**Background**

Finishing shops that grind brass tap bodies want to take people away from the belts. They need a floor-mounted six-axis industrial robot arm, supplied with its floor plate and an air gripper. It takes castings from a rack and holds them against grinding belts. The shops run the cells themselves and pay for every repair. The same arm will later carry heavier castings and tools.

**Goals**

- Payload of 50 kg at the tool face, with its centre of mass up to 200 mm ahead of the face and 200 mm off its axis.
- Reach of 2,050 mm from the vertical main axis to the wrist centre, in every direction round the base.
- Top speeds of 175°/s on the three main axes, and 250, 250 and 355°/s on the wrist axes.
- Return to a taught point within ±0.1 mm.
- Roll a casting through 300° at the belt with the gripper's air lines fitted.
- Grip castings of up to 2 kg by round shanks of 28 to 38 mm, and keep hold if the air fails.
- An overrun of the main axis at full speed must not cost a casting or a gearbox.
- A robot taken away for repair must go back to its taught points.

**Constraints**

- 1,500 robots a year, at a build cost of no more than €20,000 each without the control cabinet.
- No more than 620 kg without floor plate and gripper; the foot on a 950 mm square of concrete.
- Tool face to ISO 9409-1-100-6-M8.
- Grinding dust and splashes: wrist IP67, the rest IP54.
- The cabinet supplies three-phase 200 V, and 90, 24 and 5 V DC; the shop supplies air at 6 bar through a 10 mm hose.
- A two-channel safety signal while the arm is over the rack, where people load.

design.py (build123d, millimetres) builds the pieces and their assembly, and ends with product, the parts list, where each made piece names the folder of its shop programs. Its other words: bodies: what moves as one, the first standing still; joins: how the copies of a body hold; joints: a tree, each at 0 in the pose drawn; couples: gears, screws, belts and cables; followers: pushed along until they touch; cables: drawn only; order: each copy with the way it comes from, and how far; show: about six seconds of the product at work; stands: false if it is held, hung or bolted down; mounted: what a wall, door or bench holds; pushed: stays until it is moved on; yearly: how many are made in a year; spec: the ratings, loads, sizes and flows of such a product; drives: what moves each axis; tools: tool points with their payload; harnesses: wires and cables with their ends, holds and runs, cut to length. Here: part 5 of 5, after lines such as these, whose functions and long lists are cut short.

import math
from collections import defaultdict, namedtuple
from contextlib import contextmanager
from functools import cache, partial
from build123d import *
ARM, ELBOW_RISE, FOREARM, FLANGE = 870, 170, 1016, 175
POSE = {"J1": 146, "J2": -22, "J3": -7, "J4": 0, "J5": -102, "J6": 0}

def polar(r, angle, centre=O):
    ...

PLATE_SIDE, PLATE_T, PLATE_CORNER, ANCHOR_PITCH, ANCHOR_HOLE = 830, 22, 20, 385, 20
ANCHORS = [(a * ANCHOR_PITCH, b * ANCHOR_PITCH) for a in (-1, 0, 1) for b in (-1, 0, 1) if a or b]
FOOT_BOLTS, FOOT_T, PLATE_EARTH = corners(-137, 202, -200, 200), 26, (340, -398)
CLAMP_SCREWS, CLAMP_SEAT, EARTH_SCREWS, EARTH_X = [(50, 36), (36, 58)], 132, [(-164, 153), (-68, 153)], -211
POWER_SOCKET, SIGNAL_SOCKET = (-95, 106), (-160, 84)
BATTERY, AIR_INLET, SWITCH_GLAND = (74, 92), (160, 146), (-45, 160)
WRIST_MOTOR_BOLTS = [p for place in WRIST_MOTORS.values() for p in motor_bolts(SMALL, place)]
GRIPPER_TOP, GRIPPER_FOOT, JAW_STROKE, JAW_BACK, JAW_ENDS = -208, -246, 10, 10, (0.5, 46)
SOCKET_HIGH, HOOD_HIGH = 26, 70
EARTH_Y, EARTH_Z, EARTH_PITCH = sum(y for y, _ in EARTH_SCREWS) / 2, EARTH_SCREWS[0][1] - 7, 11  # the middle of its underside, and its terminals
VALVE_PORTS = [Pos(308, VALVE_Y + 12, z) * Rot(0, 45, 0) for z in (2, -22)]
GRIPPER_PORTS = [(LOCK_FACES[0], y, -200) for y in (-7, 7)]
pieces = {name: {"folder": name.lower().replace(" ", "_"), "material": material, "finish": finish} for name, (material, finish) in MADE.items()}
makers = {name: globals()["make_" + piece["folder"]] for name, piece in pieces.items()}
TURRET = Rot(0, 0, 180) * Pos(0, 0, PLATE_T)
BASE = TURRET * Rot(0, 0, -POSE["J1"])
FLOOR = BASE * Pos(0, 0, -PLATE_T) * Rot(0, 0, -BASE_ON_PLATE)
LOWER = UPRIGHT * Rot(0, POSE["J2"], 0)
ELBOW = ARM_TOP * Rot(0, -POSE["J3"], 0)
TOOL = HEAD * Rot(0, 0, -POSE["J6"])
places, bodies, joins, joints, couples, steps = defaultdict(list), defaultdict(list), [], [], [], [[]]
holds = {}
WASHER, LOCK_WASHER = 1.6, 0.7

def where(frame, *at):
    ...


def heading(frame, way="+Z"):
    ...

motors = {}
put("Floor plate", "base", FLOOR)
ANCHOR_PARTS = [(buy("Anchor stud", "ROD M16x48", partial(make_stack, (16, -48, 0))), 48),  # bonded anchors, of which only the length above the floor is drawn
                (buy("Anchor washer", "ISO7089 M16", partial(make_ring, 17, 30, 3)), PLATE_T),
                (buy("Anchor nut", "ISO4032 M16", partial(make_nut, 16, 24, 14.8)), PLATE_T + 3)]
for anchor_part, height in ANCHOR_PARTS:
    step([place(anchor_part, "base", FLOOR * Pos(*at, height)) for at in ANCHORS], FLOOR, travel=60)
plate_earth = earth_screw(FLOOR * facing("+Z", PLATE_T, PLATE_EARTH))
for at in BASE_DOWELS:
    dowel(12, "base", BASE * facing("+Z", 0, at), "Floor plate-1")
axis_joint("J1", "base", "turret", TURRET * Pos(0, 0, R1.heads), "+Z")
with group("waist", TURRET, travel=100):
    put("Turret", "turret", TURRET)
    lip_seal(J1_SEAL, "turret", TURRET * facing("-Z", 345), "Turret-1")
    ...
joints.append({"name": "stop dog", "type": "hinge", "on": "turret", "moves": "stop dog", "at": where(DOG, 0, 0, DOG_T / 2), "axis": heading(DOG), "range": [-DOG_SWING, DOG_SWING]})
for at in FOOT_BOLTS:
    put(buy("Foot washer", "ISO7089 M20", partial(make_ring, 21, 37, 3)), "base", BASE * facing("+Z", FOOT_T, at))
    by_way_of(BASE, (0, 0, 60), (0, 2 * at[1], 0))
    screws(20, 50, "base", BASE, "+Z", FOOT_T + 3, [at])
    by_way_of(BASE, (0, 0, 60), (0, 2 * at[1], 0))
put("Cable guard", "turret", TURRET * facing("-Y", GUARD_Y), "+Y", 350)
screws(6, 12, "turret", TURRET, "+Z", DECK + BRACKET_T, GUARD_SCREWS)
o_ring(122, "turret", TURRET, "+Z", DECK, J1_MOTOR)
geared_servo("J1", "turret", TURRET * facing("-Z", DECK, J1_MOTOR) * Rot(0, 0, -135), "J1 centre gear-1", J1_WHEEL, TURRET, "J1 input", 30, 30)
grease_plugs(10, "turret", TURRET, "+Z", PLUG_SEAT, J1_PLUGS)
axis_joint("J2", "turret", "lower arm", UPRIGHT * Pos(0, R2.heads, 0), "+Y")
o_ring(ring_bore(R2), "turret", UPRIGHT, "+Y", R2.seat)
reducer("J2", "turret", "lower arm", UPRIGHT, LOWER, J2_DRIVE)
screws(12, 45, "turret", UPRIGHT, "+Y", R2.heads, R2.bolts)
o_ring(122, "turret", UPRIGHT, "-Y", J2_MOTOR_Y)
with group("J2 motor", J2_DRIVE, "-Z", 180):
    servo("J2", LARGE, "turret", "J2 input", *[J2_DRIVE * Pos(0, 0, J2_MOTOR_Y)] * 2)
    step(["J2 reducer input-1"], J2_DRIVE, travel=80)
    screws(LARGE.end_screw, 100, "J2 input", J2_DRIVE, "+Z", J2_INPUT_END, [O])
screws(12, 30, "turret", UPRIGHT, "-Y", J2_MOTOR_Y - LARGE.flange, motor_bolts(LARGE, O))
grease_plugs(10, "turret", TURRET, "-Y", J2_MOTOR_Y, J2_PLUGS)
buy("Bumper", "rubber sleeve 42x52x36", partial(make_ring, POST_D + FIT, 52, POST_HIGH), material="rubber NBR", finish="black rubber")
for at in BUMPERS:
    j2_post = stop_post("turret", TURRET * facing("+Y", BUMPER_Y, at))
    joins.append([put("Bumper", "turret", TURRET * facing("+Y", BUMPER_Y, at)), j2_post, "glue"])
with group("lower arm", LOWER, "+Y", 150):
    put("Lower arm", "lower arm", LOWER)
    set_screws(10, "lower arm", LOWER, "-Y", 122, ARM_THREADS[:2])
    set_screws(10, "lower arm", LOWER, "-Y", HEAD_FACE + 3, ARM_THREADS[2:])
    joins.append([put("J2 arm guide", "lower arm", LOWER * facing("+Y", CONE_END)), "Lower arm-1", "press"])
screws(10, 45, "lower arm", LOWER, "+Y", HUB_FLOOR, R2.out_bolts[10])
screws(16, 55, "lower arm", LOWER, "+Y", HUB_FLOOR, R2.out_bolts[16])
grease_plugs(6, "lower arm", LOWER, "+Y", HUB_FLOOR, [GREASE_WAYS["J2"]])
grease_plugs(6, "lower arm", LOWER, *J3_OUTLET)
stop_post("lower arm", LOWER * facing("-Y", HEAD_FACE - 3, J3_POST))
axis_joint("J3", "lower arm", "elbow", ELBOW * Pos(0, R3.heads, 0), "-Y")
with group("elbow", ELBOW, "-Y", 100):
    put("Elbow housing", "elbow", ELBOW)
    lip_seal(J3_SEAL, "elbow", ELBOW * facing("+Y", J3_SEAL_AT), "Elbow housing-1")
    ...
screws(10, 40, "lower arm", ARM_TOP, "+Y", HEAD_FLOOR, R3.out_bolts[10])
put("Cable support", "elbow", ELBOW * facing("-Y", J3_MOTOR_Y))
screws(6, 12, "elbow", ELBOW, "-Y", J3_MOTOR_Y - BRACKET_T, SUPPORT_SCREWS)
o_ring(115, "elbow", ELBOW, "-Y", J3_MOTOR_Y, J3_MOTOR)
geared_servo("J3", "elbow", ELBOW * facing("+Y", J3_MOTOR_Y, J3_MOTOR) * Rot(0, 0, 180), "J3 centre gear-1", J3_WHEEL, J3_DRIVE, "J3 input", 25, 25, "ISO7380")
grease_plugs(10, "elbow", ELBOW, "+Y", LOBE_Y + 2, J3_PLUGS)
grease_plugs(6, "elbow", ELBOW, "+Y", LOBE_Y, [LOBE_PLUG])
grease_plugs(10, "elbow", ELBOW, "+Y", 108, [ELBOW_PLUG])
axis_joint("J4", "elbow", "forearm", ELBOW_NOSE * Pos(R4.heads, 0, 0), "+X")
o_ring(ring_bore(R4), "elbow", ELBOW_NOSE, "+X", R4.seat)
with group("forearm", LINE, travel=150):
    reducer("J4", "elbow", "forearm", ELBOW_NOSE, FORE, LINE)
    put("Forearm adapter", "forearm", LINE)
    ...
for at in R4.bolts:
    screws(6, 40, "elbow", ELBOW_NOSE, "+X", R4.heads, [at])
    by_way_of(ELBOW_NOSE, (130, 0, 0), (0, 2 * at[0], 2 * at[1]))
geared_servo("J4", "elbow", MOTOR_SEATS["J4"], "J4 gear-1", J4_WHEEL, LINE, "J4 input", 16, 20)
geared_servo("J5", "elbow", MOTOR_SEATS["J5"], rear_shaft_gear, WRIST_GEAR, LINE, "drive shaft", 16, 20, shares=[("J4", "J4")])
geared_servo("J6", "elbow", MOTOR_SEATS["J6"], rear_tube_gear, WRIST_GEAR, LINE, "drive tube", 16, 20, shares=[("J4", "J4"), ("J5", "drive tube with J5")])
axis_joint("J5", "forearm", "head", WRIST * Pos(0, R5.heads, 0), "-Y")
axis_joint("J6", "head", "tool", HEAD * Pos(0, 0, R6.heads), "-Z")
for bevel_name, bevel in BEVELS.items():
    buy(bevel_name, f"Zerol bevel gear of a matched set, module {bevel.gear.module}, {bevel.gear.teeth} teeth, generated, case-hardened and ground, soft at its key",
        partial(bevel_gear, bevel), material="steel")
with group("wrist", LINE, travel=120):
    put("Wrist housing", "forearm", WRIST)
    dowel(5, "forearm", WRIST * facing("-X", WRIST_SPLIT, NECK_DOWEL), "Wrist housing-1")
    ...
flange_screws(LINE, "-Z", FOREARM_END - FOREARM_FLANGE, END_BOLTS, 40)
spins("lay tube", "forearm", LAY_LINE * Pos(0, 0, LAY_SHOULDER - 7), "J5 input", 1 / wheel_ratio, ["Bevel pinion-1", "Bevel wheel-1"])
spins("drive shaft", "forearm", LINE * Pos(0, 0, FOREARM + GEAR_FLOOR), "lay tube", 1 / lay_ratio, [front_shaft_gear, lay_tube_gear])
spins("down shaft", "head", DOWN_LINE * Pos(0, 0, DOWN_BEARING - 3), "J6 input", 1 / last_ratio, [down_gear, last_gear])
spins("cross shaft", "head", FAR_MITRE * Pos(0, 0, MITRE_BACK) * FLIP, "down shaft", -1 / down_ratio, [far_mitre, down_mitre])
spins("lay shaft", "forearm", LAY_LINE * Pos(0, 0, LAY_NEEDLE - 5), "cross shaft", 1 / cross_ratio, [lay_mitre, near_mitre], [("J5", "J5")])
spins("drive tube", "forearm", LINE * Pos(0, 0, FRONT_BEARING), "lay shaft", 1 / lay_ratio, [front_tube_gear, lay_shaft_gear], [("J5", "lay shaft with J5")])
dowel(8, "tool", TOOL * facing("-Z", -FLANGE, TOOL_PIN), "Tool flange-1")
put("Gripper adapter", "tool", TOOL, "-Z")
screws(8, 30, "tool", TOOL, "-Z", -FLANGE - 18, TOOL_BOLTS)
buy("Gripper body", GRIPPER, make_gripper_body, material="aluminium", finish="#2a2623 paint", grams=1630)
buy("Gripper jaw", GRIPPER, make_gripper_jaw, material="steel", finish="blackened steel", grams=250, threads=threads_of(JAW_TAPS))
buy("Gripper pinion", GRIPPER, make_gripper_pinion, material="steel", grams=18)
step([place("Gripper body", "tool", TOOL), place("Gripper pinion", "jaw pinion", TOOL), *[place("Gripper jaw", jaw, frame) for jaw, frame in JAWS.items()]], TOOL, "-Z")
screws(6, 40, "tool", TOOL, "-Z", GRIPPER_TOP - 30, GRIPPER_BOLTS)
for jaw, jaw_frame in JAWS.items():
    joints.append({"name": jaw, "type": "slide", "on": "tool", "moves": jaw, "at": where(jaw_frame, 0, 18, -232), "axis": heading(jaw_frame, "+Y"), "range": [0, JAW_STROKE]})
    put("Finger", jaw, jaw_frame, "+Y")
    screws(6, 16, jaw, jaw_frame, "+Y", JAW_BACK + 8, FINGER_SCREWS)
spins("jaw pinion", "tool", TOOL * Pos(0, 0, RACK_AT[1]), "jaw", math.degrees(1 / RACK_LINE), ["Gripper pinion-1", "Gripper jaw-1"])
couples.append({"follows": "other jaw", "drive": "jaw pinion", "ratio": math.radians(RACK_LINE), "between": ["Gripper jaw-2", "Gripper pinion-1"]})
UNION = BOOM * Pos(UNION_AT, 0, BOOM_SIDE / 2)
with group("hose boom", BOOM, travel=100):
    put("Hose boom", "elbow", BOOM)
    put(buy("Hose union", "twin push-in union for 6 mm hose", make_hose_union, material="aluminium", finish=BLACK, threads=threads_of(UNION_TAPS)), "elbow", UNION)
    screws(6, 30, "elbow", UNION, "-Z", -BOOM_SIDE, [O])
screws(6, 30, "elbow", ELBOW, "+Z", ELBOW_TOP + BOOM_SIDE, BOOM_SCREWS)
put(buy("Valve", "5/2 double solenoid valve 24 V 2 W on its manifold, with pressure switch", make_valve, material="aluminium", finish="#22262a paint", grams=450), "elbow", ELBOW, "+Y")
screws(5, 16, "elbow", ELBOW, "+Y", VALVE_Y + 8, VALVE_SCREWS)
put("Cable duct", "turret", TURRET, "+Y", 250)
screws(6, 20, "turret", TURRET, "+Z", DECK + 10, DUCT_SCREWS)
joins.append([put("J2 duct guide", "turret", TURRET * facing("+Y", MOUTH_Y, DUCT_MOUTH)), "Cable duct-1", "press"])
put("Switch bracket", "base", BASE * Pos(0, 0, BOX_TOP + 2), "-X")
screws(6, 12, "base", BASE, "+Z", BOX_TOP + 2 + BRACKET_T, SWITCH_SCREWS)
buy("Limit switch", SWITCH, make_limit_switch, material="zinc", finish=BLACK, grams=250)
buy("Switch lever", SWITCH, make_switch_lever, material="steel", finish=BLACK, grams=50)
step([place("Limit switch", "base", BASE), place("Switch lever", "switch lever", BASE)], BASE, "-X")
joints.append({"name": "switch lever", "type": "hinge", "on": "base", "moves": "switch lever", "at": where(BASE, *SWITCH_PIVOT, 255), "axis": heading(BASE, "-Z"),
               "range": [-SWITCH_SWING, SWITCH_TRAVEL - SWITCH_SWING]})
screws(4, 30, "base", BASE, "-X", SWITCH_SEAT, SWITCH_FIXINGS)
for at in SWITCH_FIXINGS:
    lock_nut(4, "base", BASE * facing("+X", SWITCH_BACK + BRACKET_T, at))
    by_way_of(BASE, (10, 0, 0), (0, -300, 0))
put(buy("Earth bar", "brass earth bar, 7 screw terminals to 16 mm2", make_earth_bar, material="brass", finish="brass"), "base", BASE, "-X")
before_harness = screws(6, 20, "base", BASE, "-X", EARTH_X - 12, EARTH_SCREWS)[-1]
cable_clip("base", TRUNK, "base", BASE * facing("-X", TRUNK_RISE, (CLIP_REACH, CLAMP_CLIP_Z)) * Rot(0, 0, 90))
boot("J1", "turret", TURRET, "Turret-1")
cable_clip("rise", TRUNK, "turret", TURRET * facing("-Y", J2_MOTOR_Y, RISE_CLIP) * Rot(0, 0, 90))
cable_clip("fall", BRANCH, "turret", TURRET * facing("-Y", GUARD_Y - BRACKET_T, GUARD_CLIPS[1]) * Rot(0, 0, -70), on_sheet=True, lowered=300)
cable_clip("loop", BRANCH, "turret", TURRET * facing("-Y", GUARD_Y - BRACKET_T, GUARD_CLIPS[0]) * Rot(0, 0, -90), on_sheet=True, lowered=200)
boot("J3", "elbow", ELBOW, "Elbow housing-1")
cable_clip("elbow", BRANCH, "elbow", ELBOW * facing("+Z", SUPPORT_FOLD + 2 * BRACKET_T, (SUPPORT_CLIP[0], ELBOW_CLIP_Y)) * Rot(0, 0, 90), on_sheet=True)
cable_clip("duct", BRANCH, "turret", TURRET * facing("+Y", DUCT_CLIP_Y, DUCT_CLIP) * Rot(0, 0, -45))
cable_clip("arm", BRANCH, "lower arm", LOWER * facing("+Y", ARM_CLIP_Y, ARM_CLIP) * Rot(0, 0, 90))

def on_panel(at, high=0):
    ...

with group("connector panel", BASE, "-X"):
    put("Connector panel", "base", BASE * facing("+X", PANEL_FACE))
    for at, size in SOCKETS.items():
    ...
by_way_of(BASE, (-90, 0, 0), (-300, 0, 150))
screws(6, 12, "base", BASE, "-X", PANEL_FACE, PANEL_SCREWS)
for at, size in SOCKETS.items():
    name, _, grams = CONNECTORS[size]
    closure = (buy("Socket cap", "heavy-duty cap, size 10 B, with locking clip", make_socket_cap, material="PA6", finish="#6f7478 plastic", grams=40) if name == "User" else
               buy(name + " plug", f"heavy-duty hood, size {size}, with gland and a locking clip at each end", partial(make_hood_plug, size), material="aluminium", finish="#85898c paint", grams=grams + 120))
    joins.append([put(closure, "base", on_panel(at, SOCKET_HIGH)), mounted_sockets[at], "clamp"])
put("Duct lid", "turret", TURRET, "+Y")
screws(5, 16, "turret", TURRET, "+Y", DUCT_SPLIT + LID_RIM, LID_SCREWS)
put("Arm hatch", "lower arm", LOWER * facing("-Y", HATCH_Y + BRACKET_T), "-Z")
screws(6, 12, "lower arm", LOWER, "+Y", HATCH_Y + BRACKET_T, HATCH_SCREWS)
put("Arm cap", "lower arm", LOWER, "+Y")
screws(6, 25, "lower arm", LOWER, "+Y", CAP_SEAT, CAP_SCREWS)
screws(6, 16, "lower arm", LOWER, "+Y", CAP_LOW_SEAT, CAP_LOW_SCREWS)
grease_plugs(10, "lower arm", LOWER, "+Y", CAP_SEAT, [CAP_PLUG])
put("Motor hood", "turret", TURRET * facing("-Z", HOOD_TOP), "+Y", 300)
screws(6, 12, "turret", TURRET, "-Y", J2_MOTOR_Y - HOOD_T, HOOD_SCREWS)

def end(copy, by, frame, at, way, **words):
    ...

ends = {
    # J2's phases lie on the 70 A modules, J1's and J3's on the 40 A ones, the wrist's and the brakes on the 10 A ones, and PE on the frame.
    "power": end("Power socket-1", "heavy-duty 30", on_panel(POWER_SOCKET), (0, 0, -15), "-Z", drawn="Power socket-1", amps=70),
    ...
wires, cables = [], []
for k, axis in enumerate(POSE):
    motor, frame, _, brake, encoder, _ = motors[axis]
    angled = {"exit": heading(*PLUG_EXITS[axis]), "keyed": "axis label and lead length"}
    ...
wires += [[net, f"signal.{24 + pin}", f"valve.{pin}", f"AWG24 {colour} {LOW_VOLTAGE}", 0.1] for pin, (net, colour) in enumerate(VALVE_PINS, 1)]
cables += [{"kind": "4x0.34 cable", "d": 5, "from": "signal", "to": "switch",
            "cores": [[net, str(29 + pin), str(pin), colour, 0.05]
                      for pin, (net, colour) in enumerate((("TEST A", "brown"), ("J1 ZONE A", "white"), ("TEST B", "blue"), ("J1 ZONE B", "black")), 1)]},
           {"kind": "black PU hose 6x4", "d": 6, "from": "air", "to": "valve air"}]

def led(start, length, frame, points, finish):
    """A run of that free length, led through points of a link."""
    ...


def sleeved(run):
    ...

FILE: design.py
# Across J1, J2 and J3 the wires lie loose and greased, so that each twists by itself: over 550 mm on the J1 axis, 120 on J2's and 330 on J3's, and on round the bends.
runs = [
    sleeved(led("power", 360, BASE, [(-205, -68, 76), (-70, 0, 26)], "base")),
    sleeved(led("signal", 400, BASE, [(-226, -128, 66), (-190, -45, 52), (-70, 0, 26)], "base")),
    sleeved(led("earth", 365, BASE, [(-196, -96, 90), (-70, 0, 26)], "base")),
    sleeved(led("battery", 370, BASE, [(-215, 6, 62), (-70, 0, 26)], "base")),
    led("air", 525, BASE, [(-226, 142, 128), (-198, 84, 88), (-70, 6, 26)], "base"),
    led("switch", 490, BASE, [(-268, -108, 228), (-325, -85, 215), (-345, -48, 180), (-305, *SWITCH_GLAND),
                              (-270, *SWITCH_GLAND), (-244, -85, 166), (-236, -160, 135)], "signal"),
    led("base", 557, TURRET, [(0, 0, 190), (0, 0, 350), (-3, -38, 510)], "rise"),
    sleeved(led("rise", 310, TURRET, [(-15, -32, 685), (-55, 0, 705), (-100, 32, 660)], "loop")),
    sleeved(["loop", 97, "fall"]),
    sleeved(led("fall", 376, TURRET, [(-92, 56, 416), (-66, 105, 404), (-66, 250, 400), (-52, 304, 406)], "duct")),
    ["duct", 520, where(TURRET, 90, 326, 535), where(TURRET, 146, 295, 574), where(LOWER, 0, 232, 0), where(LOWER, 0, 196, 50), where(LOWER, 0, 204, 140), "arm"],
    led("arm", 970, LOWER, [(0, 205, 500), (0, 200, 760), (0, 222, 830), (0, 160, 872), (0, 40, 868)], "elbow"),
    sleeved(led("rise", 240, TURRET, [(-25, -42, 695), (-110, -35, 690)], "J1 motor")),
    sleeved(led("rise", 280, TURRET, [(-25, -50, 690), (-135, -58, 680)], "J1 encoder")),
    sleeved(led("rise", 360, TURRET, [(-4, -80, 695), (-16, -170, 660), (-14, -250, 600)], "J2 motor")),
    sleeved(led("rise", 355, TURRET, [(0, -78, 682), (-4, -160, 640), (0, -235, 565)], "J2 encoder")),
    sleeved(led("elbow", 240, ELBOW, [(-24, -200, -20), (0, -250, -30)], "J3 motor")),
    sleeved(led("elbow", 235, ELBOW, [(-20, -185, 0), (10, -235, -4)], "J3 encoder")),
    sleeved(led("elbow", 415, ELBOW, [(-45, -165, -20), (-115, -60, 30), (-128, 20, 90)], "J4 motor")),
    sleeved(led("elbow", 400, ELBOW, [(-45, -160, -20), (-115, -50, 30), (-126, 22, 100)], "J4 encoder")),
    sleeved(led("elbow", 340, ELBOW, [(-30, -175, 10), (-100, -170, 140)], "J5 motor")),
    sleeved(led("elbow", 350, ELBOW, [(-30, -170, 10), (-95, -160, 140)], "J5 encoder")),
    sleeved(led("elbow", 340, ELBOW, [(-45, -170, -34), (-110, -75, -32)], "J6 motor")),
    sleeved(led("elbow", 290, ELBOW, [(-45, -165, -20), (-104, -80, -12)], "J6 encoder")),
    sleeved(led("elbow", 490, ELBOW, [(6, -165, 20), (60, -96, 54), (170, -46, 51), (250, -16, 0)], "valve")),
    led("elbow", 500, ELBOW, [(6, -160, 20), (60, -86, 54), (170, -34, 51), (250, -4, 14)], "valve air"),
]


def air_hose(name, k, length):
    """From the valve, under the forearm and up its far side to the union on the boom."""
    way = [(320 + 12 * k, 82, 46 - 8 * k), (306 + 10 * k, 10, 60 - 8 * k), (265, -72, 72 - 8 * k), (190, -112 - 8 * k, 160), (165 - 8 * k, -85, 270), (230, -46 + 12 * k, 312)]
    return {"name": name, "ends": {"valve": end("Valve-1", "fitting", ELBOW * VALVE_PORTS[k], (0, 0, 0), "+Z"),
                                   "union": end("Hose union-1", "fitting", UNION, (-22, 14 * k - 7, 12), "-X")},
            "runs": [led("valve", length, ELBOW, way, "union")], "cables": [{"kind": "black PU hose 6x4", "d": 6, "from": "valve", "to": "union"}]}


def floor_lead(name, kind, d, start, length, points):
    """A cable or hose from the connector panel, cut off where it leaves for the cabinet."""
    away = {"by": "open", "at": points[-1], "out": [-0.8, 0.6, 0.15]}
    return {"name": name, "ends": {"robot": start, "cabinet": away}, "runs": [["robot", length, *points[:-1], "cabinet"]],
            "cables": [{"kind": kind, "d": d, "from": "robot", "to": "cabinet"}]}


def hood_end(name, at):
    inside = ends[name.lower()]
    return end(inside["on"], inside["by"], on_panel(at, SOCKET_HIGH), (0, 0, HOOD_HIGH + 28), "+Z", drawn=f"{name} plug-1", amps=inside["amps"])


harnesses = [
    {"name": "Main", "after": before_harness, "ends": ends, "holds": holds, "runs": runs, "wires": wires, "cables": cables},
    {"name": "Earth link", "after": before_harness, "runs": [led("frame", 160, BASE, [(-242, -98, 140), (-236, -124, 100)], "bar")], "wires": [["PE", "frame.1", "bar.1", "16 mm2 green-yellow PTFE flex"]],
     "ends": {"frame": end("Power socket-1", "ferrule", on_panel(POWER_SOCKET), (0, 48, -15), "-Z"), "bar": end("Earth bar-1", "ferrule", BASE, (EARTH_X - 6, EARTH_Y - 3 * EARTH_PITCH, EARTH_Z), "-Z")}},
    air_hose("Grip hose", 0, 592),
    air_hose("Release hose", 1, 628),
    floor_lead("Power cable", "robot power cable", 24, hood_end("Power", POWER_SOCKET), 605, [[-320, -400, 70], [-215, -540, 38], [0, -720, 12]]),
    floor_lead("Signal cable", "robot signal cable", 14, hood_end("Signal", SIGNAL_SOCKET), 520, [[-255, -430, 52], [-150, -540, 28], [30, -680, 8]]),
    {"name": "Earth lead", "runs": [led("stud", 320, FLOOR, [(345, -450, 12), (380, -560, 3)], "bar")], "wires": [["PE", "stud.1", "bar.1", "6 mm2 green-yellow"]],
     "ends": {"stud": end(plate_earth, "ring M6", FLOOR, (*PLATE_EARTH, PLATE_T + LOCK_WASHER), "-Y", row=heading(FLOOR)),
              "bar": {"by": "open", "at": where(FLOOR, 470, -690, 3), "out": heading(FLOOR, (-0.7, 0.7, 0))}}},
    floor_lead("Air supply", "blue PU hose 10x6.5", 10, end("Air inlet-1", "fitting", on_panel(AIR_INLET), (0, 0, 20), "+Z"), 835,
               [[-440, -170, 110], [-375, -440, 45], [-120, -690, 6]]),
]


def coiled_hose(side, turns=11, r=13):
    """One half of the twin spiral hose, which hangs from the union on the boom to the gripper and stretches as the wrist turns."""
    port, y = GRIPPER_PORTS[side], GRIPPER_PORTS[side][1]
    start, finish = Vector(where(ELBOW, 600, -85, 110)), Vector(where(TOOL, port[0] - 15, 0, port[2]))
    line, pitch = Plane(start, z_dir=finish - start).location, (finish - start).length / turns
    through = [["elbow", where(UNION, *at), heading(UNION, way)] for at, way in (((22, y, 12), "+X"), ((100, y / 2 - 34, -18), (2, -0.8, -1.5)), ((200, y / 2 - 56, -110), (1, 0, -1)))]
    for k in range(1, 4 * turns):
        through.append(["elbow" if k < 2 * turns else "tool", where(line, *polar(r, 90 * k), k * pitch / 4 + y / 2), heading(line, (*polar(math.tau * r, 90 * k + 90), pitch))])
    return {"d": 6, "finish": "black rubber", "through": [*through, ["tool", where(TOOL, *port), heading(TOOL, "+X")]]}


@cache
def shape(name):
    return makers[name]()


def copies(name):
    return [frame * shape(name) for frame in places[name]]


if __name__ == "__main__":
    assembly = Compound(children=[
        *copies("Floor plate"),  # Floor plate
        *copies("Anchor stud"),  # Anchor stud
        *copies("Anchor washer"),  # Anchor washer
        *copies("Anchor nut"),  # Anchor nut
        *copies("Lock washer"),  # Lock washer
        *copies("Screw M6x12"),  # Screw M6x12
        *copies("Dowel 12x30"),  # Dowel 12x30
        *copies("Turret"),  # Turret
        *copies("Lip seal 80x100"),  # Lip seal 80x100
        *copies("O-ring 282"),  # O-ring 282
        *copies("J1 reducer case"),  # J1 reducer case
        *copies("J1 reducer carrier"),  # J1 reducer carrier
        *copies("J1 reducer input"),  # J1 reducer input
        *copies("Diamond pin 8"),  # Diamond pin 8
        *copies("Dowel 8x16"),  # Dowel 8x16
        *copies("J1 cable pipe"),  # J1 cable pipe
        *copies("J1 centre gear"),  # J1 centre gear
        *copies("Screw M6x16"),  # Screw M6x16
        *copies("Bearing 6818 inner ring"),  # Bearing 6818 inner ring
        *copies("Bearing 6818 outer ring"),  # Bearing 6818 outer ring
        *copies("Screw M12x50"),  # Screw M12x50
        *copies("Base"),  # Base
        *copies("Stop pin"),  # Stop pin
        *copies("Set screw M8x20"),  # Set screw M8x20
        *copies("Set screw M8x10"),  # Set screw M8x10
        *copies("Screw M16x55"),  # Screw M16x55
        *copies("Clamp plate"),  # Clamp plate
        *copies("Clinch nut"),  # Clinch nut
        *copies("Screw M6x14"),  # Screw M6x14
        *copies("Button screw M10x10"),  # Button screw M10x10
        *copies("J1 cable guide"),  # J1 cable guide
        *copies("Stop dog"),  # Stop dog
        *copies("Shoulder screw"),  # Shoulder screw
        *copies("Foot washer"),  # Foot washer
        *copies("Screw M20x50"),  # Screw M20x50
        *copies("Cable guard"),  # Cable guard
        *copies("O-ring 122"),  # O-ring 122
        *copies("Main motor stator"),  # Main motor stator
        *copies("Main motor brake"),  # Main motor brake
        *copies("Main motor encoder"),  # Main motor encoder
        *copies("Main motor rotor"),  # Main motor rotor
        *copies("Main motor bearing"),  # Main motor bearing
        *copies("J1 pinion"),  # J1 pinion
        *copies("J1 retainer"),  # J1 retainer
        *copies("Screw M12x30"),  # Screw M12x30
        *copies("O-ring 276"),  # O-ring 276
        *copies("J2 reducer case"),  # J2 reducer case
        *copies("J2 reducer carrier"),  # J2 reducer carrier
        *copies("J2 reducer input"),  # J2 reducer input
        *copies("Screw M12x45"),  # Screw M12x45
        *copies("Screw M12x100"),  # Screw M12x100
        *copies("Stop post"),  # Stop post
        *copies("Screw M20x45"),  # Screw M20x45
        *copies("Bumper"),  # Bumper
        *copies("Lower arm"),  # Lower arm
        *copies("J2 arm guide"),  # J2 arm guide
        *copies("Screw M10x45"),  # Screw M10x45
        *copies("Button screw M6x8"),  # Button screw M6x8
        *copies("Elbow housing"),  # Elbow housing
        *copies("Lip seal 55x70"),  # Lip seal 55x70
        *copies("O-ring 202"),  # O-ring 202
        *copies("J3 reducer case"),  # J3 reducer case
        *copies("J3 reducer carrier"),  # J3 reducer carrier
        *copies("J3 reducer input"),  # J3 reducer input
        *copies("J3 cable pipe"),  # J3 cable pipe
        *copies("J3 centre gear"),  # J3 centre gear
        *copies("Bearing 6813 inner ring"),  # Bearing 6813 inner ring
        *copies("Bearing 6813 outer ring"),  # Bearing 6813 outer ring
        *copies("Screw M8x45"),  # Screw M8x45
        *copies("J3 cable guide"),  # J3 cable guide
        *copies("Stop pad"),  # Stop pad
        *copies("Screw M10x40"),  # Screw M10x40
        *copies("Cable support"),  # Cable support
        *copies("O-ring 115"),  # O-ring 115
        *copies("Elbow motor stator"),  # Elbow motor stator
        *copies("Elbow motor brake"),  # Elbow motor brake
        *copies("Elbow motor encoder"),  # Elbow motor encoder
        *copies("Elbow motor rotor"),  # Elbow motor rotor
        *copies("Elbow motor bearing"),  # Elbow motor bearing
        *copies("J3 pinion"),  # J3 pinion
        *copies("J3 retainer"),  # J3 retainer
        *copies("Button screw M10x25"),  # Button screw M10x25
        *copies("Screw M8x25"),  # Screw M8x25
        *copies("O-ring 144"),  # O-ring 144
        *copies("J4 reducer case"),  # J4 reducer case
        *copies("J4 reducer carrier"),  # J4 reducer carrier
        *copies("J4 reducer input"),  # J4 reducer input
        *copies("Forearm adapter"),  # Forearm adapter
        *copies("Screw M8x30"),  # Screw M8x30
        *copies("Lip seal 38x52"),  # Lip seal 38x52
        *copies("Diamond pin 5"),  # Diamond pin 5
        *copies("Dowel 5x12"),  # Dowel 5x12
        *copies("Drive tube"),  # Drive tube
        *copies("Bearing 6807 inner ring"),  # Bearing 6807 inner ring
        *copies("Bearing 6807 outer ring"),  # Bearing 6807 outer ring
        *copies("Bearing 6807 ball cage"),  # Bearing 6807 ball cage
        *copies("Drive collar"),  # Drive collar
        *copies("Key 5"),  # Key 5
        *copies("J4 gear"),  # J4 gear
        *copies("Screw M4x25"),  # Screw M4x25
        *copies("Drive gear"),  # Drive gear
        *copies("Forearm"),  # Forearm
        *copies("Washer M6"),  # Washer M6
        *copies("Screw M6x30"),  # Screw M6x30
        *copies("Drive shaft"),  # Drive shaft
        *copies("Seal sleeve"),  # Seal sleeve
        *copies("Lip seal 15x24"),  # Lip seal 15x24
        *copies("Bearing 6901 inner ring"),  # Bearing 6901 inner ring
        *copies("Bearing 6901 outer ring"),  # Bearing 6901 outer ring
        *copies("Key 4"),  # Key 4
        *copies("Shaft gear"),  # Shaft gear
        *copies("End washer M5"),  # End washer M5
        *copies("Button screw M5x12"),  # Button screw M5x12
        *copies("Bearing 6802 inner ring"),  # Bearing 6802 inner ring
        *copies("Bearing 6802 outer ring"),  # Bearing 6802 outer ring
        *copies("Screw M6x40"),  # Screw M6x40
        *copies("Wrist motor stator"),  # Wrist motor stator
        *copies("Wrist motor brake"),  # Wrist motor brake
        *copies("Wrist motor encoder"),  # Wrist motor encoder
        *copies("Wrist motor rotor"),  # Wrist motor rotor
        *copies("Wrist motor bearing"),  # Wrist motor bearing
        *copies("J4 pinion"),  # J4 pinion
        *copies("Wrist retainer"),  # Wrist retainer
        *copies("Screw M6x20"),  # Screw M6x20
        *copies("J5 pinion"),  # J5 pinion
        *copies("J6 pinion"),  # J6 pinion
        *copies("Wrist housing"),  # Wrist housing
        *copies("Shim 16x22"),  # Shim 16x22
        *copies("Cross shaft"),  # Cross shaft
        *copies("Key 3"),  # Key 3
        *copies("Mitre gear"),  # Mitre gear
        *copies("Bearing 6900 inner ring"),  # Bearing 6900 inner ring
        *copies("Bearing 6900 outer ring"),  # Bearing 6900 outer ring
        *copies("End washer M4"),  # End washer M4
        *copies("Button screw M4x12"),  # Button screw M4x12
        *copies("Bevel pinion"),  # Bevel pinion
        *copies("Needle cup"),  # Needle cup
        *copies("Needle cage"),  # Needle cage
        *copies("Shim 30x37"),  # Shim 30x37
        *copies("Bearing 6805 inner ring"),  # Bearing 6805 inner ring
        *copies("Bearing 6805 outer ring"),  # Bearing 6805 outer ring
        *copies("Bearing spacer"),  # Bearing spacer
        *copies("Lay shaft"),  # Lay shaft
        *copies("Bearing keeper"),  # Bearing keeper
        *copies("Gear collar"),  # Gear collar
        *copies("Tube gear"),  # Tube gear
        *copies("Circlip 25"),  # Circlip 25
        *copies("J5 quill"),  # J5 quill
        *copies("Lay plate"),  # Lay plate
        *copies("Shim 17x24"),  # Shim 17x24
        *copies("Wrist neck"),  # Wrist neck
        *copies("Lip seal 28x40"),  # Lip seal 28x40
        *copies("Quill spacer"),  # Quill spacer
        *copies("J6 quill"),  # J6 quill
        *copies("Screw M8x65"),  # Screw M8x65
        *copies("O-ring 118"),  # O-ring 118
        *copies("J5 reducer case"),  # J5 reducer case
        *copies("J5 reducer carrier"),  # J5 reducer carrier
        *copies("J5 reducer input"),  # J5 reducer input
        *copies("Keyed shim"),  # Keyed shim
        *copies("Bevel wheel"),  # Bevel wheel
        *copies("Screw M5x35"),  # Screw M5x35
        *copies("Wrist head"),  # Wrist head
        *copies("Down shaft"),  # Down shaft
        *copies("Head plate"),  # Head plate
        *copies("Screw M5x16"),  # Screw M5x16
        *copies("J6 reducer case"),  # J6 reducer case
        *copies("J6 reducer carrier"),  # J6 reducer carrier
        *copies("J6 reducer input"),  # J6 reducer input
        *copies("Seal ring"),  # Seal ring
        *copies("Lip seal 80x95"),  # Lip seal 80x95
        *copies("Screw M5x45"),  # Screw M5x45
        *copies("Head cover"),  # Head cover
        *copies("Screw M5x20"),  # Screw M5x20
        *copies("Wrist cover"),  # Wrist cover
        *copies("Screw M5x12"),  # Screw M5x12
        *copies("Tool flange"),  # Tool flange
        *copies("End cap"),  # End cap
        *copies("J6 muff"),  # J6 muff
        *copies("J5 muff"),  # J5 muff
        *copies("Gripper adapter"),  # Gripper adapter
        *copies("Gripper body"),  # Gripper body
        *copies("Gripper pinion"),  # Gripper pinion
        *copies("Gripper jaw"),  # Gripper jaw
        *copies("Finger"),  # Finger
        *copies("Hose boom"),  # Hose boom
        *copies("Hose union"),  # Hose union
        *copies("Valve"),  # Valve
        *copies("Cable duct"),  # Cable duct
        *copies("J2 duct guide"),  # J2 duct guide
        *copies("Switch bracket"),  # Switch bracket
        *copies("Limit switch"),  # Limit switch
        *copies("Switch lever"),  # Switch lever
        *copies("Screw M4x30"),  # Screw M4x30
        *copies("Lock nut M4"),  # Lock nut M4
        *copies("Earth bar"),  # Earth bar
        *copies("Cable clip 26"),  # Cable clip 26
        *copies("J1 cable boot"),  # J1 cable boot
        *copies("J1 drawcord"),  # J1 drawcord
        *copies("Cable clip 17"),  # Cable clip 17
        *copies("Lock nut M6"),  # Lock nut M6
        *copies("J3 cable boot"),  # J3 cable boot
        *copies("J3 drawcord"),  # J3 drawcord
        *copies("Connector panel"),  # Connector panel
        *copies("Power socket"),  # Power socket
        *copies("Screw M4x10"),  # Screw M4x10
        *copies("Signal socket"),  # Signal socket
        *copies("User socket"),  # User socket
        *copies("Battery box"),  # Battery box
        *copies("Screw M4x14"),  # Screw M4x14
        *copies("Air inlet"),  # Air inlet
        *copies("Thin nut"),  # Thin nut
        *copies("Gland"),  # Gland
        *copies("Power plug"),  # Power plug
        *copies("Signal plug"),  # Signal plug
        *copies("Socket cap"),  # Socket cap
        *copies("Duct lid"),  # Duct lid
        *copies("Arm hatch"),  # Arm hatch
        *copies("Arm cap"),  # Arm cap
        *copies("Screw M6x25"),  # Screw M6x25
        *copies("Motor hood"),  # Motor hood
    ])


def drive(axis, rated, peak, speed, **words):
    _, _, stator, _, _, rotor = motors[axis]
    return {"joint": axis, "by": [stator, rotor], "rated": rated, "peak": peak, "speed": speed, "brake": True, **words}


product = {
    "name": "Six-axis industrial robot, 50 kg, with gripper",
    "yearly": 1500,
    "pieces": pieces, "bodies": bodies, "joins": joins, "joints": joints, "couples": couples, "order": steps[0],
    "followers": [{"joint": "switch lever", "between": ["Switch lever-1", "Turret-1"], "toward": -1},
                  {"joint": "stop dog", "between": ["Stop dog-1", "Stop pin-1"], "pushed": True}],
    # Rated is the lesser of the reducer's rating and motor torque x ratio x 0.75. The motors hold that torque without end at low speed; with full speed, for the second that a swing takes.
    "drives": [drive("J1", 1960, 4900, 175), drive("J2", 2900, 7800, 175), drive("J3", 1090, 2940, 175),
               drive("J4", 345, 660, 250), drive("J5", 265, 660, 250, **{"with": "J4"}), drive("J6", 167, 410, 355, **{"with": "J5"}),
               {"joint": "jaw", "by": ["Gripper body-1", "Gripper jaw-1"], "rated": 1000, "peak": 1000, "speed": 100}],
    "tools": [{"on": "Tool flange-1", "at": where(TOOL, 0, 0, -FLANGE), "payload_kg": 50}],
    # Supplies, all from the controller's cabinet, which holds their breaker and fuses. Its stop circuit opens the drive contactors and so closes every brake.
    #   200 V three-phase, one amplifier channel a motor (J1 25 A, J2 38 A, J3 15 A, J4 to J6 6.3 A): power socket, Main harness
    #   90 V DC, one brake output a motor, 0.4 A: power socket, Main harness
    #   5 V, 0.3 A and a serial pair for each encoder: signal socket, Main harness; 6 V backup from the battery box
    #   24 V, 0.1 A, two outputs for the valve's coils and an input for its pressure switch: signal socket, Main harness
    #   24 V, two zone inputs of the stop circuit for the J1 limit switch: signal socket, Main harness
    #   6 bar air: inlet, Main harness, valve, Grip and Release hoses, spiral hose, holding valve, gripper
    "harnesses": harnesses,
    # The bought spiral hose is drawn, not wired; while it is fitted, the program keeps J4 and J6 within half a turn
    "cables": [coiled_hose(0), coiled_hose(1)],
    "stands": False,
    "mounted": ["Floor plate-1", *[f"Anchor stud-{k + 1}" for k in range(len(ANCHORS))]],
    "show": [{"move": {"J2": 50, "J3": 20, "J5": 27, "jaw": JAW_STROKE}, "seconds": 1},
             {"move": {"jaw": 0}, "seconds": 0.4},
             {"move": {"J2": 25, "J3": 15, "J5": 7}, "seconds": 0.8},
             {"move": {"J1": -170, "J2": 15, "J3": -22, "J5": 115}, "seconds": 1.6},
             {"move": {"J4": 50, "J5": 140, "J6": 150}, "seconds": 0.9},
             {"move": {"J4": -50, "J5": 80, "J6": -150}, "seconds": 1.3},
             {"move": dict.fromkeys(POSE, 0), "seconds": 1.6}],
    "spec": {"grams": 560_000 + 118_000 + 6_000,  # robot, floor plate, gripper with valve and boom
             "mates": [["Tool flange-1", "PCD 100"]]},
}
